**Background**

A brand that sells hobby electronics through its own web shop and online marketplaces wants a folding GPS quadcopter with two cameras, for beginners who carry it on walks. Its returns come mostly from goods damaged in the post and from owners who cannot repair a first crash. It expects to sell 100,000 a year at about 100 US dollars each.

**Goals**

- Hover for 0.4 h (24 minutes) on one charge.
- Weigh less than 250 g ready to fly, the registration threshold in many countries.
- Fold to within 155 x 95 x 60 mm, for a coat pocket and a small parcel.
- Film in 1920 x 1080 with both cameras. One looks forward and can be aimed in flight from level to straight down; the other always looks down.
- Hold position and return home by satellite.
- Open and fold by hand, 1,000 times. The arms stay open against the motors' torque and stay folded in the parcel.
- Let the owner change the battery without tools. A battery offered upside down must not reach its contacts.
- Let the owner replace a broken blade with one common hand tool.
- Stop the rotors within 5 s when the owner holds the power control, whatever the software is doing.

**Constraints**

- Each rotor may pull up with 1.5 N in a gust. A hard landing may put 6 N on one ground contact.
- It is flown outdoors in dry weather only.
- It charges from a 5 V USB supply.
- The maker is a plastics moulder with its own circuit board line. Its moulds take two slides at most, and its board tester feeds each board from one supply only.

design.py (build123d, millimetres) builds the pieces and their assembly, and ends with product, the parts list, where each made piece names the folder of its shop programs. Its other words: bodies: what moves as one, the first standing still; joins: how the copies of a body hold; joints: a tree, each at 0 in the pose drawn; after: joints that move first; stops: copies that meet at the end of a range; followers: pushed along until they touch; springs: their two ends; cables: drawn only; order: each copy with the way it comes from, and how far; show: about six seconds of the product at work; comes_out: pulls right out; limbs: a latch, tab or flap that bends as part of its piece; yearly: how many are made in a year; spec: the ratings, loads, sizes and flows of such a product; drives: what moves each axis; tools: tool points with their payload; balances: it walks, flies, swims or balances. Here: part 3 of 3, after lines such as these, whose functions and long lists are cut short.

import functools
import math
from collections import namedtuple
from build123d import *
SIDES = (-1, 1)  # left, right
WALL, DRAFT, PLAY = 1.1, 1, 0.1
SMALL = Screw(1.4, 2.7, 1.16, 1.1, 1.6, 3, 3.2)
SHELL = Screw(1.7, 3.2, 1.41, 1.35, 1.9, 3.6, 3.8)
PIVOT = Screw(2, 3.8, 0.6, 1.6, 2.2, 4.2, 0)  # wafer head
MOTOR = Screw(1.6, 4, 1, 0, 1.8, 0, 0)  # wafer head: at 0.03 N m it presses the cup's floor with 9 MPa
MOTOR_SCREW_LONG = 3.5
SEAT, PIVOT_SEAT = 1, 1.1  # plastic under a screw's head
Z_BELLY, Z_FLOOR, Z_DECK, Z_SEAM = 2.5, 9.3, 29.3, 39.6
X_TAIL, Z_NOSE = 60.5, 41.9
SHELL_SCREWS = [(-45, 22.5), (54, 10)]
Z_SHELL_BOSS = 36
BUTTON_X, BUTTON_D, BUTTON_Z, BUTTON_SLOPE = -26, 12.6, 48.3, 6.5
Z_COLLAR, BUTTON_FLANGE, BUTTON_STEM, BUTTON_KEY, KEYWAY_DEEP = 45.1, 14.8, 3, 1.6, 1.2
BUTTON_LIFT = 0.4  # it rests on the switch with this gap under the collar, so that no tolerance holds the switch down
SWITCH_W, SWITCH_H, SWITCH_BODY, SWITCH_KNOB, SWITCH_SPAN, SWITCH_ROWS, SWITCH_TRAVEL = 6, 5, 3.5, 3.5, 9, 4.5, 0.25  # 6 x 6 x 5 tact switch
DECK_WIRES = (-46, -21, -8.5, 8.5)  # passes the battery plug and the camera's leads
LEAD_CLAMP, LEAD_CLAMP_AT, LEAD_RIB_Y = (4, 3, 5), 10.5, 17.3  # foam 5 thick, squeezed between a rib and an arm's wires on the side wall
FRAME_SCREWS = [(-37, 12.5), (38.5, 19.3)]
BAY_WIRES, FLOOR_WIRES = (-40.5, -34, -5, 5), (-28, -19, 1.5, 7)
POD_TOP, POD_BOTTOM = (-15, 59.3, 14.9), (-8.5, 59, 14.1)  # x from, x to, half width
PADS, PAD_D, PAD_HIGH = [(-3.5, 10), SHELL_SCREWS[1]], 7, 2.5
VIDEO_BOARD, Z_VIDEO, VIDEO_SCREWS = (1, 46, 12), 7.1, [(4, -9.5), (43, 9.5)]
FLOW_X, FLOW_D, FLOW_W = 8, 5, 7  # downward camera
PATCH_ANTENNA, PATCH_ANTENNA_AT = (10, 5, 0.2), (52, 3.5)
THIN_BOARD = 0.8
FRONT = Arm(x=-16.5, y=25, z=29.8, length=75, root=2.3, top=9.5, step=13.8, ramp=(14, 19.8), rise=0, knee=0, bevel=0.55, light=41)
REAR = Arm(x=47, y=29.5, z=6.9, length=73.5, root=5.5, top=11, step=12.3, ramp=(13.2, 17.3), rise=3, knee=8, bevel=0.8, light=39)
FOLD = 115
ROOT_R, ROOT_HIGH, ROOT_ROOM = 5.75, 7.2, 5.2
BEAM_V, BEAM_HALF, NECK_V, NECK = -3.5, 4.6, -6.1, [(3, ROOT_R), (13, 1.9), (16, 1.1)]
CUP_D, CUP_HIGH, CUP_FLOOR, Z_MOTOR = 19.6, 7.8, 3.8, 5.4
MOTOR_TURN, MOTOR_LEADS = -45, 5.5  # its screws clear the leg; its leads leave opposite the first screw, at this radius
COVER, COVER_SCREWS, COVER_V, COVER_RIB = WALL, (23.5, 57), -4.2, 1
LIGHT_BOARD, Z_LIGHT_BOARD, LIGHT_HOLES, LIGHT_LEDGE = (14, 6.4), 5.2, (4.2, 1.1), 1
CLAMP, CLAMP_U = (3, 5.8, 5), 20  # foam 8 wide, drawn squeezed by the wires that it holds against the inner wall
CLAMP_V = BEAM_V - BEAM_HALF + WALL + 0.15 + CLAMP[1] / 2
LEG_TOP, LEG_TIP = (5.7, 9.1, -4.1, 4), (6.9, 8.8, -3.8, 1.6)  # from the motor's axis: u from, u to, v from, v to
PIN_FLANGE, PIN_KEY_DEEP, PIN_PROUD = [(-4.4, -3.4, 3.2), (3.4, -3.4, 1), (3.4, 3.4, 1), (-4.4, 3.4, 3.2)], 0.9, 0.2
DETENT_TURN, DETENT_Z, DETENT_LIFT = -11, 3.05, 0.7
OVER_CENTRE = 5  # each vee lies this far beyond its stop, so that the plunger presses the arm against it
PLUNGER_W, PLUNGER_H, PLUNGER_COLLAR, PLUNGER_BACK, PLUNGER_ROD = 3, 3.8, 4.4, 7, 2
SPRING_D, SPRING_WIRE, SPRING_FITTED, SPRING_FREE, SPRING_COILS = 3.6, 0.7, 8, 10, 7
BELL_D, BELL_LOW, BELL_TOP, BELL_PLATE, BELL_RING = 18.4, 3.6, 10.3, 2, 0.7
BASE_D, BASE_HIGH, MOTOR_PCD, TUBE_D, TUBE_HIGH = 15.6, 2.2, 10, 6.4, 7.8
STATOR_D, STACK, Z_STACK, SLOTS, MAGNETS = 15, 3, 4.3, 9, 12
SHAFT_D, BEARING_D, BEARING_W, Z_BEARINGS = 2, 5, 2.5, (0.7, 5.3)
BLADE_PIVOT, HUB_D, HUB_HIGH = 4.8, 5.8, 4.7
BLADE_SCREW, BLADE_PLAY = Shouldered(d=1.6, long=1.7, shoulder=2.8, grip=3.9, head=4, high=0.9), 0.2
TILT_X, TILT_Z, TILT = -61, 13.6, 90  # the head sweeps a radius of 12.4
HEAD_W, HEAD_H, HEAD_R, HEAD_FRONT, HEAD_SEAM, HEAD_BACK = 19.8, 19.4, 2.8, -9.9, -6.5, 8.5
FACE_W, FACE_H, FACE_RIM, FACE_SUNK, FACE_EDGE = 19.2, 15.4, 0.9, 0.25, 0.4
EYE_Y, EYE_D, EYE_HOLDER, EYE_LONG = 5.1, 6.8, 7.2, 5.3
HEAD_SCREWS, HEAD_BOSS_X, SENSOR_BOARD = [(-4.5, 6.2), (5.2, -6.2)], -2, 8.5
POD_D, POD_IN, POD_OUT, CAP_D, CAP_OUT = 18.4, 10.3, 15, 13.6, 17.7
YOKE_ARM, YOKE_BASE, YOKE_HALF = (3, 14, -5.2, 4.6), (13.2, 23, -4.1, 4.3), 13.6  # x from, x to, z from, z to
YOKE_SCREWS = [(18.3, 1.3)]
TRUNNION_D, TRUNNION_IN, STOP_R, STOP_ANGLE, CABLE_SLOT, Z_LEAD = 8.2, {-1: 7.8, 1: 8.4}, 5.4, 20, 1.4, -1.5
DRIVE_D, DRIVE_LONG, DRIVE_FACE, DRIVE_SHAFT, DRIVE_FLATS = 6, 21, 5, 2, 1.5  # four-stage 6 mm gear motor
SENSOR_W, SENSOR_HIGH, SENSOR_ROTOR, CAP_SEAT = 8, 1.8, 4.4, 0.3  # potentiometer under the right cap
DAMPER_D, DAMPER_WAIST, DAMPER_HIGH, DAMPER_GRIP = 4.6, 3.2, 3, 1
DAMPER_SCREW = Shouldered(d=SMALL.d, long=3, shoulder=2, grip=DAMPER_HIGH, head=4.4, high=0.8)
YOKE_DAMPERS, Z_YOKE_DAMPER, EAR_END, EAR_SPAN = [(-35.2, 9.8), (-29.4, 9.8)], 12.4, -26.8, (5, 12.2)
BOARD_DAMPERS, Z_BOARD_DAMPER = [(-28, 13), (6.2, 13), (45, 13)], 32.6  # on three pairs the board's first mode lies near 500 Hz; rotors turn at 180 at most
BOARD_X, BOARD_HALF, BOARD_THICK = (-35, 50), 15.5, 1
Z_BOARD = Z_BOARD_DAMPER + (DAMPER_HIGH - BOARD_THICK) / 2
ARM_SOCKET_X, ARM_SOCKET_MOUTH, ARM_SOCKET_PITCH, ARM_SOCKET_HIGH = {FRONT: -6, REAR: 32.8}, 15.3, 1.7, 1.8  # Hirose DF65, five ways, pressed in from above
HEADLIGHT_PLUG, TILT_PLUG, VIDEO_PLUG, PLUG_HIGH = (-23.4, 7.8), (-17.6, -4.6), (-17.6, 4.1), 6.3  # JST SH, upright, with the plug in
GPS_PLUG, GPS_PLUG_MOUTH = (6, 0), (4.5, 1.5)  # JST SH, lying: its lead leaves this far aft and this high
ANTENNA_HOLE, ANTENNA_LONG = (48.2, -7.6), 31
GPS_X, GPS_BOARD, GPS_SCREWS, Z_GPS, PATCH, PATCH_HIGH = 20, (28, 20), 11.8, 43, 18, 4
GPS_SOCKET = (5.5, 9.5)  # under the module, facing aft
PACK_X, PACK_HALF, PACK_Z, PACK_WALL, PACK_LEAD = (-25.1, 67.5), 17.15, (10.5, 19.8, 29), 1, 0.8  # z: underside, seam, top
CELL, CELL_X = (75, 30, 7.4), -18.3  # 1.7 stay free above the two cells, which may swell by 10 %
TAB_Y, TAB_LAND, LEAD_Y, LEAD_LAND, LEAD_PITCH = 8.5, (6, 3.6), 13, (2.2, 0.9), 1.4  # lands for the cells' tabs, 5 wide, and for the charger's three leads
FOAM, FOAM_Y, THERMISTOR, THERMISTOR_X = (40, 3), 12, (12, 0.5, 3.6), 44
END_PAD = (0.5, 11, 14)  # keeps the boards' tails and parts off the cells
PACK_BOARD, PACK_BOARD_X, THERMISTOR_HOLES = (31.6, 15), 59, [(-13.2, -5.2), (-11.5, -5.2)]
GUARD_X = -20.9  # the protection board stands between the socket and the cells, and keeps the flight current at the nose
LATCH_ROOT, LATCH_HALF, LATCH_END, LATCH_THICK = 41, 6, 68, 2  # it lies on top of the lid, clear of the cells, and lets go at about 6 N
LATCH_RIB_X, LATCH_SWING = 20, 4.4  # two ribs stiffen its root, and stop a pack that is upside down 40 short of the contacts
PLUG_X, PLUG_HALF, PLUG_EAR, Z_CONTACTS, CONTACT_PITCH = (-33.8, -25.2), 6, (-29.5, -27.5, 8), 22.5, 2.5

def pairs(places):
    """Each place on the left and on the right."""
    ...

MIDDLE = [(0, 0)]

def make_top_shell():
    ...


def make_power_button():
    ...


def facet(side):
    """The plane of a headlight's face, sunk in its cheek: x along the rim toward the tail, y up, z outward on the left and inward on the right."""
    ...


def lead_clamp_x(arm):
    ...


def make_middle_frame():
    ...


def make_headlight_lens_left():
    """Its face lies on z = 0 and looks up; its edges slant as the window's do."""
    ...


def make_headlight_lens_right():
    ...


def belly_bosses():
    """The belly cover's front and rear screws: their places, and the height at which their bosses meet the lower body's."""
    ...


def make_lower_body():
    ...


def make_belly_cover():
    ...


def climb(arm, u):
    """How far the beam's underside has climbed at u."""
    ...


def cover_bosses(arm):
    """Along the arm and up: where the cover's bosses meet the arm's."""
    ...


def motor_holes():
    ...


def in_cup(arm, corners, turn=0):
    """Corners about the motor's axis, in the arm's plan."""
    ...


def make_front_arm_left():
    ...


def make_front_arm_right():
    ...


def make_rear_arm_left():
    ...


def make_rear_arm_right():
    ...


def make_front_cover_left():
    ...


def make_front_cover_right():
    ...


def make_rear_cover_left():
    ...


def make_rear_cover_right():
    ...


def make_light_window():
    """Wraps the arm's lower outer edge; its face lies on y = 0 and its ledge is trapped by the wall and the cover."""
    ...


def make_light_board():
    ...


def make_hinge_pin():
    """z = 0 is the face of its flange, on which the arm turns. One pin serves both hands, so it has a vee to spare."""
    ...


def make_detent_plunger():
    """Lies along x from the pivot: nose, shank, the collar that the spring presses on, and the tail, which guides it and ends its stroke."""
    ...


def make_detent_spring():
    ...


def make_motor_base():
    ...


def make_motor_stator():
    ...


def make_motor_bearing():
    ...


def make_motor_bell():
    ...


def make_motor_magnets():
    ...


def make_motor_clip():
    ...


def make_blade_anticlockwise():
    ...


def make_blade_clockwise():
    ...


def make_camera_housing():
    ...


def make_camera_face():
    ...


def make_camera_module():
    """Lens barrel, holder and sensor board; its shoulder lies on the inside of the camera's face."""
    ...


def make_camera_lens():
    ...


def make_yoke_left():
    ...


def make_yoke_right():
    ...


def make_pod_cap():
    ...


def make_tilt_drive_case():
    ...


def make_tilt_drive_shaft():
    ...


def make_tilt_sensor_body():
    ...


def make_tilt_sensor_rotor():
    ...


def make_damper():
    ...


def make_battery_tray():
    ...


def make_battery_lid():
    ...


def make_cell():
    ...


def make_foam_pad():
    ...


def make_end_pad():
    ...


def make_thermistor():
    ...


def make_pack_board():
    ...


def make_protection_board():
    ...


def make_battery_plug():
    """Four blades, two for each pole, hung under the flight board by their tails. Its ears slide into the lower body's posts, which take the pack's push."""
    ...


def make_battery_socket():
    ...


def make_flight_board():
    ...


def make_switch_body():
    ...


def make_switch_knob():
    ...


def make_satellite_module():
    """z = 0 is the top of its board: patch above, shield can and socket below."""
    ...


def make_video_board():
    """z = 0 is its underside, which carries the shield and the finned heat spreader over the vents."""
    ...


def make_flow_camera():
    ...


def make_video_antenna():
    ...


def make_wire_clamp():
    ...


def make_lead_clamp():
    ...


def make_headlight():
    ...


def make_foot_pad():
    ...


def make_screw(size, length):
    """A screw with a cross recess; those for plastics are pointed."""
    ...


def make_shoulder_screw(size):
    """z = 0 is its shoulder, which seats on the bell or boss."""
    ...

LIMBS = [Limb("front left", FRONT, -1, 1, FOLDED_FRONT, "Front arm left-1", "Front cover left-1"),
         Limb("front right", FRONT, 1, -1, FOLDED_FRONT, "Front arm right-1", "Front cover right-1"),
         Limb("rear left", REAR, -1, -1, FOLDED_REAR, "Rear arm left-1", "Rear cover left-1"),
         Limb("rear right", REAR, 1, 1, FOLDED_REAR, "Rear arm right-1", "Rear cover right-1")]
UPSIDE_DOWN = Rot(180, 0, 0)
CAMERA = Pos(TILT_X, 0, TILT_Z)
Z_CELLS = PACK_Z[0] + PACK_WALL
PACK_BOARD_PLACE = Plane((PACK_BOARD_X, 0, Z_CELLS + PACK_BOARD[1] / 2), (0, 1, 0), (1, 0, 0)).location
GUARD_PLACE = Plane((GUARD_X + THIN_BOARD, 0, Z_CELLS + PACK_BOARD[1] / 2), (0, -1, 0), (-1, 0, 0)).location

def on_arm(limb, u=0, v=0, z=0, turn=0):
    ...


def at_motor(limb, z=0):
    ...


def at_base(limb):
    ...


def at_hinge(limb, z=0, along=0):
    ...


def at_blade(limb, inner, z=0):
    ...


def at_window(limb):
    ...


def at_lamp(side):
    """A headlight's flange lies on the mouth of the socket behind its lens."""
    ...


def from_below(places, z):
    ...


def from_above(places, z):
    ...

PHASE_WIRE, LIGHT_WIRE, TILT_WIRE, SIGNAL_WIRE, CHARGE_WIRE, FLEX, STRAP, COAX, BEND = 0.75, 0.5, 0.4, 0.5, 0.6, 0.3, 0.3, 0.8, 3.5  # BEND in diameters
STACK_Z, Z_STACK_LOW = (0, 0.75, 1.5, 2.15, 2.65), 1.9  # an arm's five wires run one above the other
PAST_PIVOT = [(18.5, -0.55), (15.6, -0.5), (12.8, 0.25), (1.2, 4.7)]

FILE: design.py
V_WIRES, RISER_Y, Z_OVER = -0.9, 20, 42.7
Z_HELD, Y_HELD = 35, 20.7  # in the lead clamp
Z_LOOP, Y_LOOP, LOOP_TURN = 37, 12.4, 6.5  # the loop between hinge and lead clamp has 12 mm of slack; 9 wrap round the hub as an arm opens
Z_SOLDER = Z_BOARD + BOARD_THICK
ARM_LEADS = [("yellow", 0), ("blue", 2), ("black", 4), ("red", 1), ("white", 3)]  # three phases, light plus and minus: colour, and way in the plug


def on(body, points):
    return [(body, Vector(p)) for p in points]


def lead(d, colour, route):
    """A cable along corners (body, point), bent round each of them."""
    ways = [(b - a).normalized() for (_, a), (_, b) in zip(route, route[1:])]
    through = [[*route[0], ways[0]]]
    for (body, corner), before, after in zip(route[1:], ways, ways[1:]):
        half = math.radians(before.get_angle(after)) / 2
        tangent = BEND * d * math.tan(half)
        crest = corner + (after - before).normalized() * (BEND * d / math.cos(half) - BEND * d)
        bend = [[body, corner - before * tangent, before], [body, crest, (before + after).normalized()], [body, corner + after * tangent, after]]
        through += bend if half > math.radians(25) else bend[::2]
    through.append([*route[-1], ways[-1]])
    return {"d": d, "finish": f"{colour} rubber", "through": [[body, list(point), list(way)] for body, point, way in through]}


def down_into(place, z, top=0):
    """Over a plug or solder hole of the flight board, and down into it."""
    return [(*place, z), (*place, Z_SOLDER + top)]


def arm_wires(limb):
    """Three phases from the stator and two wires from the light board: past the hub, round the slack loop and through the lead clamp to the arm's plug."""
    arm, side, lamp = limb.arm, limb.side, limb.arm.light - LIGHT_HOLES[0]
    way, held = 1 if arm is FRONT else -1, lead_clamp_x(arm)
    for k, (rise, (colour, pin)) in enumerate(zip(STACK_Z, ARM_LEADS)):
        z, z_loop, z_held = arm.root + Z_STACK_LOW + rise, Z_LOOP + rise, Z_HELD + rise
        if k < 3:
            (u, v), run = in_cup(arm, [(-MOTOR_LEADS, 0.9 * (1 - k))], MOTOR_TURN)[0], COVER + 0.4 + rise
            inside = [(u, v, Z_MOTOR + Z_STACK - 0.7), (u, v, run), *((u, V_WIRES, run + climb(arm, u)) for u in (arm.length - 9, arm.light - 11))]
        else:  # one light board serves both hands, so its plus changes sides
            v, land = BEAM_V + LIGHT_HOLES[1] * (2 * k - 7) * limb.hand, Z_LIGHT_BOARD + THIN_BOARD + climb(arm, arm.light)
            inside = [(lamp, v, land), (lamp, v, land + 1.95), (COVER_SCREWS[0] + 3.5, V_WIRES + 0.6 * (k - 4), land + 1.65)]
        inside += [(*corner, z) for corner in PAST_PIVOT]
        if arm is FRONT:
            outside = [(arm.x + PAST_PIVOT[-1][0] - 1, Y_LOOP, z_loop)]
        else:
            x = arm.x - 1.8 + 0.8 * k
            outside = [(x, RISER_Y, arm.z + z), (x, RISER_Y, z_loop), (x, Y_LOOP, z_loop)]
        x, turn, z_plug = ARM_SOCKET_X[arm] - side * (pin - 2) * ARM_SOCKET_PITCH, held + way * LOOP_TURN, Z_SOLDER + ARM_SOCKET_HIGH / 2
        outside += [(turn, Y_LOOP, z_loop), (turn, Y_HELD, z_held), (held - way * LEAD_CLAMP[0] * 0.7, Y_HELD, z_held),
                    (x, ARM_SOCKET_MOUTH + 3, (z_held + z_plug) / 2), (x, ARM_SOCKET_MOUTH, z_plug)]
        route = on(f"{limb.name} arm", [on_arm(limb, *p).position for p in inside]) + on("body", [(x, side * y, z) for x, y, z in outside])
        yield lead(PHASE_WIRE if k < 3 else LIGHT_WIRE, colour, route)


def through_yoke(side, lift=0, out=0):
    """From a trunnion's slot along the yoke's arm and out behind its cross bar."""
    way = [(7, 12.2, 0), (11, 11.4, Z_LEAD), (15.2, 10.8, Z_LEAD), (18, 5, -2.3), (20.5, 1.6, Z_LEAD)]
    return [(TILT_X + x, side * (y + out), TILT_Z + z + lift) for x, y, z in way]


def up_the_chin(y, plug):
    """Through the roof of the yoke's bay and the deck, past the button's stem, to a plug."""
    return [(BAY_WIRES[1] - 1.5, y, Z_CONTACTS + 2), (BOARD_X[0] - 2.5, y, Z_DECK), (BOARD_X[0] - 2.5, plug[1], Z_OVER), *down_into(plug, Z_OVER, PLUG_HIGH)]


def under_the_floor(y, end):
    """From the yoke's bay under the battery to a socket of the video board."""
    z = Z_VIDEO + THIN_BOARD + 0.5
    return [(FLOOR_WIRES[0] - 1.5, y, Z_FLOOR + 0.5), (POD_TOP[0] + 2, y, Z_FLOOR + 0.4), (POD_TOP[0] + 6, end, z), (VIDEO_BOARD[0], end, z)]


def body_wires():
    z_tails = Z_VIDEO + THIN_BOARD + 0.7
    for side, colour in zip(SIDES, ("black", "red")):
        y, z = DRIVE_FACE - DRIVE_LONG - 0.25, TILT_Z + side * 0.22
        yield lead(TILT_WIRE, colour, on("body", [(TILT_X + 1, y, z), (TILT_X + 4.1, y, z), (TILT_X + 4.1, -12.2, z), *through_yoke(-1, side * 0.22),
                                                  (BAY_WIRES[1] - 1.5, side / 4 - 1, z + Z_LEAD), *up_the_chin(side / 4 - 1, (TILT_PLUG[0], TILT_PLUG[1] - 1.5 + side / 2))]))
        for lamp in SIDES:
            legs = [(at_lamp(lamp) * Pos(side * 1.25, 0, z)).position for z in (-4, -5.5)]
            plug = (HEADLIGHT_PLUG[0] + side / 2, lamp * HEADLIGHT_PLUG[1])
            yield lead(LIGHT_WIRE, "red" if side != lamp else "black", on("body", [*legs, (DECK_WIRES[0] + 4, lamp * (10 + side / 2), Z_OVER - 0.2), *down_into(plug, Z_OVER, PLUG_HIGH)]))
        x, y = VIDEO_BOARD[1] - 8, side * 6
        feed = Vector(PATCH_ANTENNA_AT[0], side * PATCH_ANTENNA_AT[1], Z_BELLY + WALL + PATCH_ANTENNA[2] + COAX / 2)
        yield lead(COAX, "grey", on("body", [(x + 1, y, z_tails), (x + 10, y, z_tails), feed, feed + Vector(3, 0, 0)]))
        z = TILT_Z + side * 0.2  # the camera's flex is slit in two strips, so that it can twist in the trunnion
        round_stub = [(TILT_X - 1.3, 10.2 + side / 5, TILT_Z - 2), (TILT_X + 1.3, 11.2 + side / 5, TILT_Z - 2), (TILT_X + 2.5, 12.2, z)]
        yield lead(FLEX, "orange", on("camera", [(TILT_X + HEAD_FRONT + FACE_SUNK + EYE_LONG, EYE_Y, z), (TILT_X - 2.4, EYE_Y, z), (TILT_X - 2.4, TRUNNION_IN[1], z)])
                   + on("body", [*round_stub, *through_yoke(1, side * 0.2), (TILT_X + YOKE_BASE[1] + 1.5, 1.6, z + Z_LEAD), *under_the_floor(2.8 + side / 4, side)]))
    for k, colour in enumerate(("blue", "white", "brown"), -1):  # the angle sensor's ends and wiper
        x, z, y = TILT_X + SENSOR_W / 2 - 0.5, TILT_Z + 0.45 * k, 0.45 * k
        yield lead(TILT_WIRE, colour, on("body", [(x, POD_OUT - CAP_SEAT, z), (x, 12.8, z), *through_yoke(1, 0.45 * k, 0.6), (BAY_WIRES[1] - 1.5, y, z + Z_LEAD),
                                                  *up_the_chin(y, (TILT_PLUG[0], TILT_PLUG[1] + 1 + k))]))
    for k, colour in enumerate(("red", "black", "white", "yellow")):
        way = k - 1.5
        yield lead(SIGNAL_WIRE, colour, on("body", [*under_the_floor(5.2 + way / 2, 7.7 + way)[::-1], (BAY_WIRES[1] - 1.5, 3.6 + way / 2, Z_FLOOR + 0.5),
                                                    *up_the_chin(2 + way / 2, (VIDEO_PLUG[0], VIDEO_PLUG[1] + way))]))
    for k, colour in enumerate(("black", "red", "white", "yellow", "green", "blue")):
        y, z, turn = k - 2.5, Z_GPS - THIN_BOARD - 1.6, GPS_X + 26  # 55 long and doubled back: it is plugged in with the shell lying beside the body
        yield lead(SIGNAL_WIRE, colour, on("body", [(GPS_X + GPS_SOCKET[1], y, z), (turn, y, z), (turn, y, Z_LOOP - 0.3), (GPS_X - 5, y, Z_LOOP - 0.3),
                                                    (GPS_PLUG[0] + GPS_PLUG_MOUTH[0], y, Z_SOLDER + GPS_PLUG_MOUTH[1])]))
    z = Z_LOOP + 0.4  # the control radio's antenna
    yield lead(LIGHT_WIRE, "white", on("body", [*down_into(ANTENNA_HOLE, z)[::-1], (X_TAIL - 1.4, -3, z), (X_TAIL - 1.4, ANTENNA_LONG - 15, z)]))


def pack_wires():
    """The cells' tabs, the thermistor's leads, and the charger's three leads, which run along the right wall."""
    back = lambda *place: (PACK_BOARD_PLACE * Pos(*place)).position
    for y, z in pairs([(side * TAB_Y, CELL[2] / 2) for side in SIDES]):  # the upper cell lies face down; the two left tabs join the cells in series
        yield lead(STRAP, "grey", on("battery", [(x, y, Z_CELLS + CELL[2] + z) for x in (CELL_X, GUARD_X + THIN_BOARD)]))
    for k, hole in enumerate(THERMISTOR_HOLES):
        y, z = -CELL[1] / 2 - THERMISTOR[1] / 2, Z_CELLS + CELL[2] / 2 + 0.8 * k
        yield lead(STRAP, "black", on("battery", [(THERMISTOR_X + THERMISTOR[0] / 2, y, z), (CELL_X + CELL[0] + 0.7, y, z), back(*hole, -1), back(*hole)]))
    front, rear, wall = GUARD_X + THIN_BOARD + CHARGE_WIRE / 2, PACK_BOARD_X - CHARGE_WIRE / 2, CELL[1] / 2 + 0.55
    for k, colour in enumerate(("black", "white", "red"), -1):
        z = back(0, k * LEAD_PITCH).Z
        yield lead(CHARGE_WIRE, colour, on("battery", [(front, LEAD_Y, z), (front, wall, z), (rear, wall, z), (rear, LEAD_Y, z)]))


# ---------------------------------------------------------------- product

def made(folder, material="ABS", finish="#232427 plastic"):
    return {"folder": folder, "material": material, "finish": finish}


def copies(name, first, count=1):
    return [f"{name}-{k}" for k in range(first, first + count)]


def put(names, way=None, travel=30):
    return {"put": names if isinstance(names, list) else [names], **({"from": way, "travel": travel} if way else {})}


def tapped(d, pitch, places, z0, z1, male=False):
    return [{"male": male, "d": d, "pitch": pitch, "from": [x, y, z0], "to": [x, y, z1]} for x, y in places]


def blade_copy(limb, inner):
    return f"Blade {'clockwise' if limb.hand > 0 else 'anticlockwise'}-{(3 if limb.arm is REAR else 1) + inner}"


def blade_joint(limb, inner):
    return f"{limb.name} {'inner' if inner else 'outer'} blade"


def window_copy(limb):
    return f"{'Green' if limb.arm is FRONT else 'Red'} window-{1 + (limb.side > 0)}"


def motor_copies(n):
    return [f"Motor {part}-{n}" for part in ("base", "stator", "bell", "magnets", "clip")] + copies("Motor bearing", 2 * n - 1, 2)


def blades_open(limb):
    return {blade_joint(limb, inner): limb.folded[inner] + (-90 if inner else 90) for inner in (0, 1)}


def blade_steps(n, limb):
    return [put(blade_copy(limb, 1), UP), put(blade_copy(limb, 0), UP), put(copies("Blade screw", 2 * n - 1, 2), UP, 12)]


def arm_group(n, limb):
    steps = [put(limb.shell), put(motor_copies(n), UP), put(copies("Motor screw", 3 * n - 2, 3), DOWN, 12), put([f"Light board-{n}", f"Wire clamp-{n}"], DOWN, 12),
             put(window_copy(limb), DOWN, 12), put(f"@{limb.name} detent", DOWN, 14), put(limb.cover, DOWN), put(copies("Cover screw", 2 * n - 1, 2), DOWN, 12)]
    detent_steps = [put(f"Detent plunger-{n}"), put(f"Detent spring-{n}", list(at_hinge(limb, 0, 1).position - at_hinge(limb).position), 10)]
    return [{"group": f"{limb.name} detent", "steps": detent_steps}, {"group": f"{limb.name} arm", "steps": steps + (blade_steps(n, limb) if limb.arm is REAR else [])}]


def hinge_steps(first):
    """Two pins are keyed and screwed to their lugs. The arms go on folded, and each pin's lead-in presses the plunger back."""
    return [put(copies("Hinge pin", first, 2), UP, 15), put(copies("Hinge screw", first, 2), DOWN, 12),
            *(put(f"@{limb.name} arm", UP, 45) for limb in LIMBS[first - 1:first + 1])]


def limb_joints(limb):
    arm, opened = f"{limb.name} arm", {f"{limb.name} fold": FOLD}
    n, line = LIMBS.index(limb) + 1, at_hinge(limb, DETENT_Z, 1).position - at_hinge(limb, DETENT_Z).position
    return [{"name": f"{limb.name} fold", "type": "hinge", "on": "body", "moves": arm, "at": at_hinge(limb, DETENT_Z).position, "axis": [0, 0, -limb.hand],
             "range": [0, FOLD], "holds_by": [f"Detent plunger-{n}", f"Hinge pin-{n}"]},
            {"name": f"{limb.name} detent", "type": "slide", "on": arm, "moves": f"{limb.name} plunger",
             "at": at_hinge(limb, DETENT_Z, PLUNGER_BACK).position, "axis": line, "range": [0, DETENT_LIFT]},
            {"name": f"{limb.name} rotor", "type": "hinge", "on": arm, "moves": f"{limb.name} bell", "at": at_motor(limb, Z_STACK).position, "axis": [0, 0, -limb.hand],
             "after": {**opened, **blades_open(limb)}},
            *({"name": blade_joint(limb, inner), "type": "hinge", "on": f"{limb.name} bell", "moves": blade_joint(limb, inner),
               "at": at_blade(limb, inner, HUB_HIGH / 2).position, "axis": [0, 0, limb.hand],
               "range": BLADE_SWING[limb.arm][inner], "holds_by": "load", "after": opened} for inner in (0, 1))]


def limb_bodies(n, limb):
    return {f"{limb.name} arm": [limb.shell, limb.cover, window_copy(limb), f"Light board-{n}", f"Wire clamp-{n}", f"Detent spring-{n}",
                                 f"Motor base-{n}", f"Motor stator-{n}", *copies("Motor bearing", 2 * n - 1, 2),
                                 *copies("Motor screw", 3 * n - 2, 3), *copies("Cover screw", 2 * n - 1, 2)],
            f"{limb.name} plunger": [f"Detent plunger-{n}"],
            f"{limb.name} bell": [f"Motor bell-{n}", f"Motor magnets-{n}", f"Motor clip-{n}", *copies("Blade screw", 2 * n - 1, 2)],
            **{blade_joint(limb, inner): [blade_copy(limb, inner)] for inner in (0, 1)}}


UP, DOWN, FORWARD, AFT, LEFT, RIGHT = [0, 0, 1], [0, 0, -1], [-1, 0, 0], [1, 0, 0], [0, -1, 0], [0, 1, 0]
NUMBERED = list(enumerate(LIMBS, 1))
BLADE_SWING = {FRONT: ([-0.7, 235.7], [-220, 0.7]), REAR: ([-0.7, 232.5], [-223, 0.7])}  # outer and inner blade, from twin to twin
SILVER, BLACK_STEEL = "#c9cacd paint", "blackened steel"  # the silver is a mica paint, which the antennas see through
OUTRUNNER = "brushless outrunner motor 1503, 1700 KV, 7.4 V, 4 A peak, shaft 2"
TILT_DRIVE = "sub-micro plastic planetary gear motor 6 x 21, 700:1, 3 to 6 V 0.3 W, end bell 5 across flats"
TILT_SENSOR = "rotary position sensor, potentiometer 10 kOhm, 8 x 8 x 1.8, hollow D shaft"
CAMERA_UNIT = "camera module 1920 x 1080, 3.3 V, with lens and flex lead"
TACT_SWITCH = "tactile switch 6 x 6 x 5, surface mount, 1.6 N"
CONNECTOR = "battery blade connector, 4 pins, 2.5 pitch, 20 A"
PACK = ["Battery tray-1", "Battery lid-1", "Battery socket-1", "Cell-1", "Cell-2", "Foam pad-1", "Foam pad-2", "End pad-1", "End pad-2",
        "Thermistor-1", "Pack board-1", "Protection board-1"]
HEAD = ["Camera housing-1", "Camera face-1", "Camera module-1", "Camera lens-1", "Camera screw-1", "Camera screw-2"]

if __name__ == "__main__":
    small_4, small_5, shell_5 = make_screw(SMALL, 4), make_screw(SMALL, 5), make_screw(SHELL, 5)
    hinge_screw, motor_screw = make_screw(PIVOT, 6), make_screw(MOTOR, MOTOR_SCREW_LONG)
    blade_screw, damper_screw = make_shoulder_screw(BLADE_SCREW), make_shoulder_screw(DAMPER_SCREW)
    pin, plunger, spring = make_hinge_pin(), make_detent_plunger(), make_detent_spring()
    base, stator, bearing, bell, magnets, clip = make_motor_base(), make_motor_stator(), make_motor_bearing(), make_motor_bell(), make_motor_magnets(), make_motor_clip()
    clockwise, anticlockwise, window, light_board = make_blade_clockwise(), make_blade_anticlockwise(), make_light_window(), make_light_board()
    cap, damper, cell, lamp, foot = make_pod_cap(), make_damper(), make_cell(), make_headlight(), make_foot_pad()
    antenna, clamp, lead_clamp, foam, end_pad = make_video_antenna(), make_wire_clamp(), make_lead_clamp(), make_foam_pad(), make_end_pad()
    switch = Pos(BUTTON_X, 0, Z_BOARD + BOARD_THICK)
    sensor = CAMERA * Pos(0, POD_OUT - CAP_SEAT, 0) * Rot(-90, 0, 0)
    assembly = Compound(children=[
        Location() * make_lower_body(),  # Lower body-1
        Location() * make_middle_frame(),  # Middle frame-1
        Location() * make_top_shell(),  # Top shell-1
        Location() * make_belly_cover(),  # Belly cover-1
        Pos(BUTTON_X, 0, 0) * make_power_button(),  # Power button-1

        facet(-1).location * make_headlight_lens_left(),  # Headlight lens left-1
        facet(1).location * make_headlight_lens_right(),  # Headlight lens right-1
        *[at_lamp(side) * lamp for side in SIDES],  # Headlight
        on_arm(LIMBS[0]) * make_front_arm_left(),  # Front arm left-1
        on_arm(LIMBS[1]) * make_front_arm_right(),  # Front arm right-1
        on_arm(LIMBS[2]) * make_rear_arm_left(),  # Rear arm left-1
        on_arm(LIMBS[3]) * make_rear_arm_right(),  # Rear arm right-1
        on_arm(LIMBS[0]) * make_front_cover_left(),  # Front cover left-1
        on_arm(LIMBS[1]) * make_front_cover_right(),  # Front cover right-1
        on_arm(LIMBS[2]) * make_rear_cover_left(),  # Rear cover left-1
        on_arm(LIMBS[3]) * make_rear_cover_right(),  # Rear cover right-1
        *[on_arm(limb, u, COVER_V, z - SEAT) * UPSIDE_DOWN * small_5 for limb in LIMBS for u, z in cover_bosses(limb.arm)],  # Cover screw
        *[at_window(limb) * window for limb in LIMBS[:2]],  # Green window
        *[at_window(limb) * window for limb in LIMBS[2:]],  # Red window
        *[on_arm(limb, limb.arm.light, BEAM_V, Z_LIGHT_BOARD + THIN_BOARD + climb(limb.arm, limb.arm.light)) * UPSIDE_DOWN * light_board for limb in LIMBS],  # Light board
        *[on_arm(limb, CLAMP_U, CLAMP_V, limb.arm.root + ROOT_HIGH - WALL) * clamp for limb in LIMBS],  # Wire clamp
        *[Pos(lead_clamp_x(limb.arm), limb.side * (LEAD_RIB_Y + LEAD_CLAMP[1] / 2), Z_SEAM - 1.5) * lead_clamp for limb in LIMBS],  # Lead clamp
        *[at_hinge(limb) * Rot(0, 0, limb.hand * OVER_CENTRE) * pin for limb in LIMBS],  # Hinge pin
        *[at_hinge(limb, DETENT_Z) * plunger for limb in LIMBS],  # Detent plunger
        *[at_hinge(limb, DETENT_Z, PLUNGER_BACK) * Rot(0, 90, 0) * spring for limb in LIMBS],  # Detent spring
        *[at_hinge(limb, -PIN_PROUD - PIN_KEY_DEEP - PIVOT_SEAT) * UPSIDE_DOWN * hinge_screw for limb in LIMBS],  # Hinge screw
        *[at_base(limb) * base for limb in LIMBS],  # Motor base
        *[at_base(limb) * stator for limb in LIMBS],  # Motor stator
        *[at_motor(limb, z) * bearing for limb in LIMBS for z in Z_BEARINGS],  # Motor bearing
        *[at_motor(limb) * bell for limb in LIMBS],  # Motor bell
        *[at_motor(limb) * magnets for limb in LIMBS],  # Motor magnets
        *[at_motor(limb) * clip for limb in LIMBS],  # Motor clip
        *[at_base(limb) * place * motor_screw for limb in LIMBS for place in from_below(motor_holes(), CUP_FLOOR - Z_MOTOR)],  # Motor screw
        *[at_blade(limb, inner, 0.02) * clockwise for limb in LIMBS if limb.hand > 0 for inner in (0, 1)],  # Blade clockwise
        *[at_blade(limb, inner, 0.02) * anticlockwise for limb in LIMBS if limb.hand < 0 for inner in (0, 1)],  # Blade anticlockwise
        *[at_blade(limb, inner) * blade_screw for limb in LIMBS for inner in (0, 1)],  # Blade screw
        CAMERA * make_camera_housing(),  # Camera housing-1
        CAMERA * make_camera_face(),  # Camera face-1
        CAMERA * make_camera_module(),  # Camera module-1
        CAMERA * make_camera_lens(),  # Camera lens-1
        *[CAMERA * Pos(HEAD_BOSS_X + SEAT, y, z) * Rot(0, 90, 0) * small_5 for y, z in HEAD_SCREWS],  # Camera screw
        CAMERA * make_yoke_left(),  # Yoke left-1
        CAMERA * make_yoke_right(),  # Yoke right-1
        *[CAMERA * Pos(x, 1 + SEAT, z) * Rot(-90, 0, 0) * small_5 for x, z in YOKE_SCREWS],  # Yoke screw
        *[CAMERA * Pos(0, side * (POD_OUT - CAP_SEAT), 0) * Rot(-90 * side, 0, 0) * cap for side in SIDES],  # Pod cap
        CAMERA * make_tilt_drive_case(),  # Tilt drive-1
        CAMERA * make_tilt_drive_shaft(),  # Tilt drive shaft-1
        sensor * make_tilt_sensor_body(),  # Tilt sensor-1
        sensor * make_tilt_sensor_rotor(),  # Tilt sensor rotor-1
        *[place * damper for place in from_above(pairs(YOKE_DAMPERS), Z_YOKE_DAMPER) + from_above(pairs(BOARD_DAMPERS), Z_BOARD_DAMPER)],  # Damper
        *[place * damper_screw for place in from_below(pairs(YOKE_DAMPERS), Z_YOKE_DAMPER + DAMPER_HIGH) + from_above(pairs(BOARD_DAMPERS), Z_BOARD_DAMPER)],  # Damper screw
        Pos(0, 0, Z_BOARD) * make_flight_board(),  # Flight board-1
        switch * make_switch_body(),  # Power switch-1
        switch * make_switch_knob(),  # Power switch knob-1
        Pos(GPS_X, 0, Z_GPS) * make_satellite_module(),  # Satellite module-1
        Pos(0, 0, Z_VIDEO) * make_video_board(),  # Video board-1
        Pos(FLOW_X, 0, Z_VIDEO) * make_flow_camera(),  # Flow camera-1
        *[place * antenna for place in from_above(pairs([PATCH_ANTENNA_AT]), Z_BELLY + WALL)],  # Video antenna
        *[place * small_4 for place in from_below([(GPS_X + way * GPS_SCREWS, 0) for way in SIDES], Z_GPS - THIN_BOARD) + from_above(VIDEO_SCREWS, Z_VIDEO + THIN_BOARD)],  # Module screw
        *[place * shell_5 for place in from_below(pairs(SHELL_SCREWS), Z_SHELL_BOSS - SEAT)],  # Shell screw
        *[place * shell_5 for place in from_above(pairs(FRAME_SCREWS), Z_DECK + WALL)],  # Frame screw
        *[place * small_5 for places, z in belly_bosses() for place in from_below(places, z - SEAT)],  # Belly screw
        *[place * foot for place in from_above(pairs(PADS), Z_BELLY)],  # Foot pad
        Location() * make_battery_plug(),  # Battery plug-1
        Location() * make_battery_tray(),  # Battery tray-1
        Location() * make_battery_lid(),  # Battery lid-1
        Location() * make_battery_socket(),  # Battery socket-1
        *[Pos(CELL_X, 0, Z_CELLS + k * CELL[2]) * cell for k in range(2)],  # Cell
        *[Pos(CELL_X + CELL[0] / 2, side * FOAM_Y, Z_CELLS + 2 * CELL[2]) * foam for side in SIDES],  # Foam pad
        *[Pos(CELL_X + CELL[0] / 2 + way * (CELL[0] + END_PAD[0]) / 2, 0, Z_CELLS + CELL[2]) * end_pad for way in SIDES],  # End pad
        Pos(THERMISTOR_X, -CELL[1] / 2, Z_CELLS + CELL[2] / 2) * make_thermistor(),  # Thermistor-1
        PACK_BOARD_PLACE * make_pack_board(),  # Pack board-1
        GUARD_PLACE * make_protection_board(),  # Protection board-1
    ])

product = {
    "name": "Folding GPS camera quadcopter",
    "yearly": 100000,
    "pieces": {
        "Top shell": made("top_shell", finish=SILVER),
        "Middle frame": made("middle_frame", finish=SILVER),
        "Lower body": made("lower_body"),
        "Belly cover": made("belly_cover"),
        "Power button": made("power_button"),
        "Headlight lens left": made("headlight_lens_left", "PC", "clear"),
        "Headlight lens right": made("headlight_lens_right", "PC", "clear"),
        "Front arm left": made("front_arm_left"),
        "Front arm right": made("front_arm_right"),
        "Rear arm left": made("rear_arm_left"),
        "Rear arm right": made("rear_arm_right"),
        "Front cover left": made("front_cover_left"),
        "Front cover right": made("front_cover_right"),
        "Rear cover left": made("rear_cover_left"),
        "Rear cover right": made("rear_cover_right"),
        "Green window": made("light_window", "PC", "#3fe070 translucent plastic"),
        "Red window": made("light_window", "PC", "#f03a3a translucent plastic"),
        "Hinge pin": made("hinge_pin", "acetal (POM)"),
        "Detent plunger": made("detent_plunger", "PA6", "white plastic"),
        "Detent spring": made("detent_spring", "spring steel", "steel"),
        "Blade clockwise": made("blade_clockwise", "PA6", "#38393c plastic"),
        "Blade anticlockwise": made("blade_anticlockwise", "PA6", "#38393c plastic"),
        "Camera housing": made("camera_housing"),
        "Camera face": made("camera_face"),
        "Yoke left": made("yoke_left"),
        "Yoke right": made("yoke_right"),
        "Pod cap": made("pod_cap"),
        "Damper": made("damper", "silicone", "grey rubber"),
        "Battery tray": made("battery_tray", "ABS V0"),
        "Battery lid": made("battery_lid", "ABS V0"),
        "Flight board": made("flight_board", "FR4", "green"),
        "Pack board": made("pack_board", "FR4", "green"),
        "Protection board": made("protection_board", "FR4", "green"),
        "Light board": made("light_board", "FR4", "white"),
        "Motor base": {"bought": OUTRUNNER, "material": "aluminium 7075", "finish": "aluminium", "grams": 1,
                       "threads": tapped(MOTOR.d, 0.35, motor_holes(), 0, BASE_HIGH)},
        "Motor stator": {"bought": OUTRUNNER, "material": "copper on silicon steel", "finish": "copper", "grams": 3.4},
        "Motor bearing": {"bought": OUTRUNNER, "material": "bearing steel", "finish": "steel", "grams": 0.25},
        "Motor bell": {"bought": OUTRUNNER, "material": "aluminium and steel", "finish": "aluminium", "grams": 3,
                       "threads": tapped(BLADE_SCREW.d, 0.35, pairs([(0, BLADE_PIVOT)]), BELL_TOP, BELL_TOP - BELL_PLATE)},
        "Motor magnets": {"bought": OUTRUNNER, "material": "neodymium", "finish": "nickel", "grams": 1.1},
        "Motor clip": {"bought": OUTRUNNER, "material": "spring steel", "finish": BLACK_STEEL, "grams": 0.02},
        "Tilt drive": {"bought": TILT_DRIVE, "material": "steel and acetal", "finish": "steel", "grams": 1.3},
        "Tilt drive shaft": {"bought": TILT_DRIVE, "material": "steel", "finish": "steel", "grams": 0.1},
        "Tilt sensor": {"bought": TILT_SENSOR, "material": "PPS and carbon film", "finish": "black plastic", "grams": 0.2},
        "Tilt sensor rotor": {"bought": TILT_SENSOR, "material": "acetal", "finish": "white plastic", "grams": 0.03},
        "Camera module": {"bought": CAMERA_UNIT, "material": "PC", "finish": "black plastic", "grams": 0.7},
        "Camera lens": {"bought": CAMERA_UNIT, "material": "glass", "finish": "#27433c glass", "grams": 0.05},
        "Flow camera": {"bought": "downward optical flow camera module 1920 x 1080, 3.3 V, board mount", "material": "PC", "finish": "black plastic", "grams": 0.4},
        "Video board": {"bought": "5 GHz Wi-Fi video module for two cameras, 5 V 2 W, with aluminium heat spreader",
                        "material": "FR4 and aluminium", "finish": "#1c4f8a plastic", "grams": 5.5},
        "Satellite module": {"bought": "GPS and GLONASS receiver module with compass and 18 mm patch antenna, 3.3 V 0.1 W",
                             "material": "ceramic and FR4", "finish": "#cdb48c plastic", "grams": 7},
        "Headlight": {"bought": "LED 3", "finish": "white"},
        "Power switch": {"bought": TACT_SWITCH, "material": "pa6", "finish": "black plastic", "grams": 0.25},
        "Power switch knob": {"bought": TACT_SWITCH, "material": "pom", "finish": "grey plastic", "grams": 0.034},
        "Battery plug": {"bought": f"board-mounted plug of {CONNECTOR}", "material": "PA6 and plated brass", "finish": "black plastic", "grams": 1.8},
        "Battery socket": {"bought": f"socket of {CONNECTOR}", "material": "PA6 and plated brass", "finish": "black plastic", "grams": 0.7},
        "Cell": {"bought": "lithium polymer pouch cell 743075, 3.7 V, 1900 mAh, 10 C",  # the most that fits
                 "material": "lithium polymer in foil", "finish": "aluminium", "grams": 36},
        "Foam pad": {"bought": "self-adhesive foam tape 3 x 2.5, 40 long", "material": "foam", "finish": "black foam", "grams": 0.03},
        "End pad": {"bought": "self-adhesive polycarbonate insulating strip 11 x 0.5, 14 long", "material": "PC", "finish": "black plastic", "grams": 0.09},
        "Thermistor": {"bought": "film NTC thermistor 10 kOhm with leads", "material": "polyimide", "finish": "orange plastic", "grams": 0.04},
        "Lead clamp": {"bought": "self-adhesive foam block 4 x 5 x 5, cable clamp", "material": "foam", "finish": "black foam", "grams": 0.01},
        "Wire clamp": {"bought": "self-adhesive foam block 3 x 8 x 5, cable clamp", "material": "foam", "finish": "black foam", "grams": 0.01},
        "Video antenna": {"bought": "self-adhesive flexible 5 GHz antenna 10 x 5 with coaxial lead",
                          "material": "copper on polyimide", "finish": "black plastic", "grams": 0.1},
        "Foot pad": {"bought": f"FOOT {PAD_D}x{PAD_HIGH}"},
        "Blade screw": {"bought": "propeller shoulder screw M1.6 x 1.7, shoulder 2.8 x 3.9, cross recess, with locking patch",
                        "material": "steel", "finish": "nickel", "grams": 0.3,
                        "threads": tapped(BLADE_SCREW.d, 0.35, MIDDLE, 0, -BLADE_SCREW.long, True)},
        "Motor screw": {"bought": "wafer head screw M1.6 x 3.5, head 4 x 1, cross recess, with dry nylon locking patch", "material": "steel", "finish": "nickel",
                        "grams": 0.13, "threads": tapped(MOTOR.d, 0.35, MIDDLE, 0, -MOTOR_SCREW_LONG, True)},
        "Hinge screw": {"bought": "wafer head tapping screw 2 x 6, head 3.8 x 0.6, cross recess", "material": "steel", "finish": BLACK_STEEL, "grams": 0.16,
                        "threads": tapped(PIVOT.d, -0.64, MIDDLE, 0, -6, True)},
        **{f"{name} screw": {"bought": "TAPPING 1.4x5", "finish": BLACK_STEEL} for name in ("Cover", "Camera", "Yoke", "Belly")},
        **{f"{name} screw": {"bought": "TAPPING 1.7x5", "finish": BLACK_STEEL} for name in ("Shell", "Frame")},
        "Module screw": {"bought": "TAPPING 1.4x4"},
        "Damper screw": {"bought": "shoulder tapping screw 1.4 x 3, shoulder 2 x 3, head 4.4, cross recess", "material": "steel", "finish": "nickel", "grams": 0.18,
                         "threads": tapped(DAMPER_SCREW.d, -0.45, MIDDLE, 0, -DAMPER_SCREW.long, True)},
    },
    "bodies": {
        "body": ["Lower body-1"],
        **{name: members for n, limb in NUMBERED for name, members in limb_bodies(n, limb).items()},
        "camera": HEAD + ["Tilt drive shaft-1", "Tilt sensor rotor-1"],
        "battery": PACK,
        "button": ["Power button-1", "Power switch knob-1"],  # the knob stays behind when the button lifts off it
    },
    "joins": [
        *([f"{name}-{n}", limb.shell, "glue"] for n, limb in NUMBERED for name in ("Light board", "Wire clamp")),
        *([f"Lead clamp-{n}", "Middle frame-1", "glue"] for n, _ in NUMBERED),
        *([antenna_copy, "Belly cover-1", "glue"] for antenna_copy in copies("Video antenna", 1, 2)),
        *([f"Headlight lens {side}-1", other, "glue"] for n, side in ((1, "left"), (2, "right")) for other in ("Middle frame-1", f"Headlight-{n}")),
        ["Camera module-1", "Camera face-1", "glue"], ["Camera lens-1", "Camera module-1", "glue"],
        ["Pod cap-1", "Yoke left-1", "snap"], ["Pod cap-2", "Yoke right-1", "snap"],
        ["Power switch-1", "Flight board-1", "solder"], ["Battery plug-1", "Flight board-1", "solder"], ["Flow camera-1", "Video board-1", "solder"],
        *([f"Foot pad-{n}", "Belly cover-1", "glue"] for n in range(1, 5)),
        ["Battery lid-1", "Battery tray-1", "weld"],  # ultrasonic; the energy director on the seam is not drawn
        ["Battery socket-1", "Protection board-1", "solder"], ["Battery socket-1", "Battery tray-1", "glue"],
        ["Cell-1", "Battery tray-1", "glue"], ["Cell-2", "Cell-1", "glue"], ["Thermistor-1", "Cell-1", "glue"],  # by tape
        *([pad_copy, "Cell-2", "glue"] for pad_copy in copies("Foam pad", 1, 2) + copies("End pad", 1, 2)),
    ],
    "joints": [
        *(joint for limb in LIMBS for joint in limb_joints(limb)),
        {"name": "camera tilt", "type": "hinge", "on": "body", "moves": "camera", "at": CAMERA.position, "axis": LEFT, "range": [0, TILT]},
        {"name": "battery", "type": "slide", "on": "body", "moves": "battery", "at": [0, 0, PACK_Z[1]], "axis": AFT, "range": [0, X_TAIL + 1.5 - PACK_X[0]],
         "comes_out": True, "after": {"latch": LATCH_SWING}},
        {"name": "button", "type": "slide", "on": "body", "moves": "button", "at": [BUTTON_X, 0, Z_COLLAR], "axis": DOWN, "range": [-BUTTON_LIFT, SWITCH_TRAVEL]},
    ],
    "limbs": [{"name": "latch", "of": "Battery lid-1", "box": [[LATCH_ROOT, -LATCH_HALF - 0.3, PACK_Z[2] - 0.3], [LATCH_END + 1, LATCH_HALF + 0.3, Z_BOARD]],
               "at": [LATCH_ROOT, 0, PACK_Z[2] + LATCH_THICK / 2], "axis": RIGHT, "range": [0, LATCH_SWING]}],
    "stops": [{"joint": f"{limb.name} fold", "at": end, "between": [limb.shell, "Middle frame-1" if limb.arm is FRONT else "Lower body-1"]} for limb in LIMBS for end in (0, FOLD)]
             + [{"joint": blade_joint(limb, inner), "at": end, "between": [blade_copy(limb, inner), blade_copy(limb, 1 - inner)]}
                for limb in LIMBS for inner in (0, 1) for end in BLADE_SWING[limb.arm][inner]],
    "followers": [{"joint": f"{limb.name} detent", "between": [f"Detent plunger-{n}", f"Hinge pin-{n}"], "toward": -1} for n, limb in NUMBERED],
    "springs": [{"copy": f"Detent spring-{n}", "from": [f"{limb.name} plunger", at_hinge(limb, DETENT_Z, PLUNGER_BACK).position],
                 "to": [f"{limb.name} arm", at_hinge(limb, DETENT_Z, PLUNGER_BACK + SPRING_FITTED).position]} for n, limb in NUMBERED],
    "drives": [
        # 5.6 mN m/A: 1.3 A in hover, 2.2 A at full throttle and 10,800 rpm, 4 A while speeding up
        *({"joint": f"{limb.name} rotor", "by": [f"Motor stator-{n}", f"Motor magnets-{n}"], "rated": 0.012, "peak": 0.022, "speed": 64800} for n, limb in NUMBERED),
        # On 3.3 V it runs 300 degrees a second free and stalls at 0.048; the controller follows a ramp by the angle sensor, and caps the duty
        {"joint": "camera tilt", "by": ["Tilt drive-1", "Tilt drive shaft-1"], "rated": 0.015, "peak": 0.03, "speed": 45},
    ],
    "tools": [{"on": "Camera module-1", "at": [TILT_X + HEAD_FRONT, EYE_Y, TILT_Z], "payload_kg": 0}],
    "balances": True,
    # Rails: 7.4 V from the two cells through the protection board's 20 A fuse and four switches (which trip at 23 A or more), its socket
    #   and the blade connector on the flight board: 4.2 A in hover, 10 A at full throttle and 17 A for a moment;
    #   5 V 2 A from the flight board's converter, which the button wakes; 3.3 V 0.6 A from its regulator.
    #   From 5 V 2 A on USB the pack board charges and balances the cells, by three 28 AWG leads; the thermistor is taped to the lower cell.
    # Rotors: each has a sensorless three-phase bridge (12 A high side, 5 A low side) with its own controller, which a shunt holds to 4 A; no encoder or brake.
    #   Its three 26 AWG phase wires and the arm light's two run through the arm to one keyed five-way plug (4 A a contact).
    # Camera tilt: DRV8837 on 3.3 V, two wires through the left trunnion; angle sensor on 3.3 V, three wires through the right; one five-way plug.
    # Front camera: flex through the right trunnion to the video board.
    # Video board with the downward camera: 5 V and serial by a four-way lead; two coaxial antennas. Satellite module and compass: six-way lead.
    # Arm lights and headlights: 5 V, two wires each, switched by three MOSFETs. Inertial sensor, barometer and radio are on the flight board.
    # Stop: the button or the transmitter makes the controller stop the rotors. Held for 2 s, the button cuts the 5 V rail by itself, whatever the
    #   controller does, and all four bridges open. A capacitor keeps the rail up for 1 s through a reset.
    "cables": [wire for limb in LIMBS for wire in arm_wires(limb)] + [*body_wires(), *pack_wires()],
    "order": [
        *(group for n, limb in NUMBERED for group in arm_group(n, limb)),
        {"group": "head", "steps": [put("Camera face-1"), put(["Camera module-1", "Camera lens-1"], AFT), put("Camera housing-1", AFT), put(copies("Camera screw", 1, 2), AFT, 20)]},
        {"group": "yoke", "steps": [put("Yoke left-1"), put(["Tilt drive-1", "Tilt drive shaft-1"], RIGHT), put("@head", RIGHT),
                                    put("Yoke right-1", RIGHT), put("Yoke screw-1", RIGHT, 20), put(["Tilt sensor-1", "Tilt sensor rotor-1"], RIGHT, 10),
                                    put(["Pod cap-1", "Damper-1", "Damper-3"], LEFT, 12), put(["Pod cap-2", "Damper-2", "Damper-4"], RIGHT, 12)]},
        {"group": "video", "steps": [put("Video board-1"), put("Flow camera-1", DOWN, 10)]},
        {"group": "belly", "steps": [put("Belly cover-1"), put(copies("Video antenna", 1, 2), UP, 12), put("@video", UP),
                                     put(copies("Module screw", 3, 2), UP, 12), *hinge_steps(3)]},
        {"group": "frame", "steps": [put("Middle frame-1"),
                                     put("Headlight lens left-1", RIGHT, 9), put("Headlight lens right-1", LEFT, 9),
                                     *(put(f"Headlight-{n}", list(facet(side).z_dir * side), 9) for n, side in enumerate(SIDES, 1)),
                                     *hinge_steps(1)]},
        {"group": "board", "steps": [put("Flight board-1"), put(["Power switch-1", "Power switch knob-1"], UP, 10),
                                     put("Battery plug-1", DOWN, 10), put(copies("Damper", 5, 6)[::2], LEFT, 10), put(copies("Damper", 5, 6)[1::2], RIGHT, 10)]},
        {"group": "top", "steps": [put("Top shell-1"), put("Power button-1", DOWN, 20), put("Satellite module-1", DOWN, 20), put(copies("Module screw", 1, 2), DOWN, 12)]},
        {"group": "cells", "steps": [put("Cell-1"), put("Cell-2", UP), put(copies("Foam pad", 1, 2), UP, 10),
                                     put("End pad-1", FORWARD, 10), put("End pad-2", AFT, 10), put("Thermistor-1", LEFT, 10)]},
        {"group": "protection", "steps": [put("Protection board-1"), put("Battery socket-1", FORWARD, 10)]},
        {"group": "pack", "steps": [put("Battery tray-1"), put("@cells", UP), put("@protection", UP), put("Pack board-1", UP), put("Battery lid-1", UP)]},
        put("Lower body-1"), put("@yoke", DOWN, 40), put(copies("Damper screw", 1, 4), DOWN, 15),
        put("@belly", DOWN, 45), put(copies("Belly screw", 1, 4), DOWN, 15),
        put("@frame", UP, 50), put(copies("Frame screw", 1, 4), UP, 20),
        put("@board", UP), put(copies("Damper screw", 5, 6), UP, 15), put(copies("Lead clamp", 1, 4), UP, 15),
        put("@top", UP), put(copies("Shell screw", 1, 4), DOWN, 45), put(copies("Foot pad", 1, 4), DOWN, 10),
        put("@pack", AFT, 100), *(step for n, limb in NUMBERED[:2] for step in blade_steps(n, limb)),
    ],
    "show": [
        {"move": {f"{limb.name} fold": FOLD for limb in LIMBS[:2]}, "seconds": 1},
        {"move": {f"{limb.name} fold": FOLD for limb in LIMBS[2:]}, "seconds": 1},
        {"light": True, "seconds": 0.3},
        {"move": {name: angle for limb in LIMBS for name, angle in blades_open(limb).items()}, "seconds": 0.7},
        {"move": {**{f"{limb.name} rotor": 1440 for limb in LIMBS}, "camera tilt": TILT}, "seconds": 2, "steady": True},
        {"move": {**{f"{limb.name} rotor": 2880 for limb in LIMBS}, "camera tilt": 0}, "seconds": 2, "steady": True},
    ],
    "spec": {"size": [140, 85, None], "grams": 240, "volts": 7.4, "watts": 31, "run_hours": 0.4,  # in hover
             "loads": [*({"on": f"Motor base-{n}", "newtons": 1.5, "way": UP} for n, _ in NUMBERED),  # full thrust in a gust
                       *({"on": limb.shell, "newtons": 6, "way": UP,
                          "at": on_arm(limb, FRONT.length + LEG_TIP[1] - 1, BEAM_V, -FRONT.z).position} for limb in LIMBS[:2])]},  # a hard landing
}
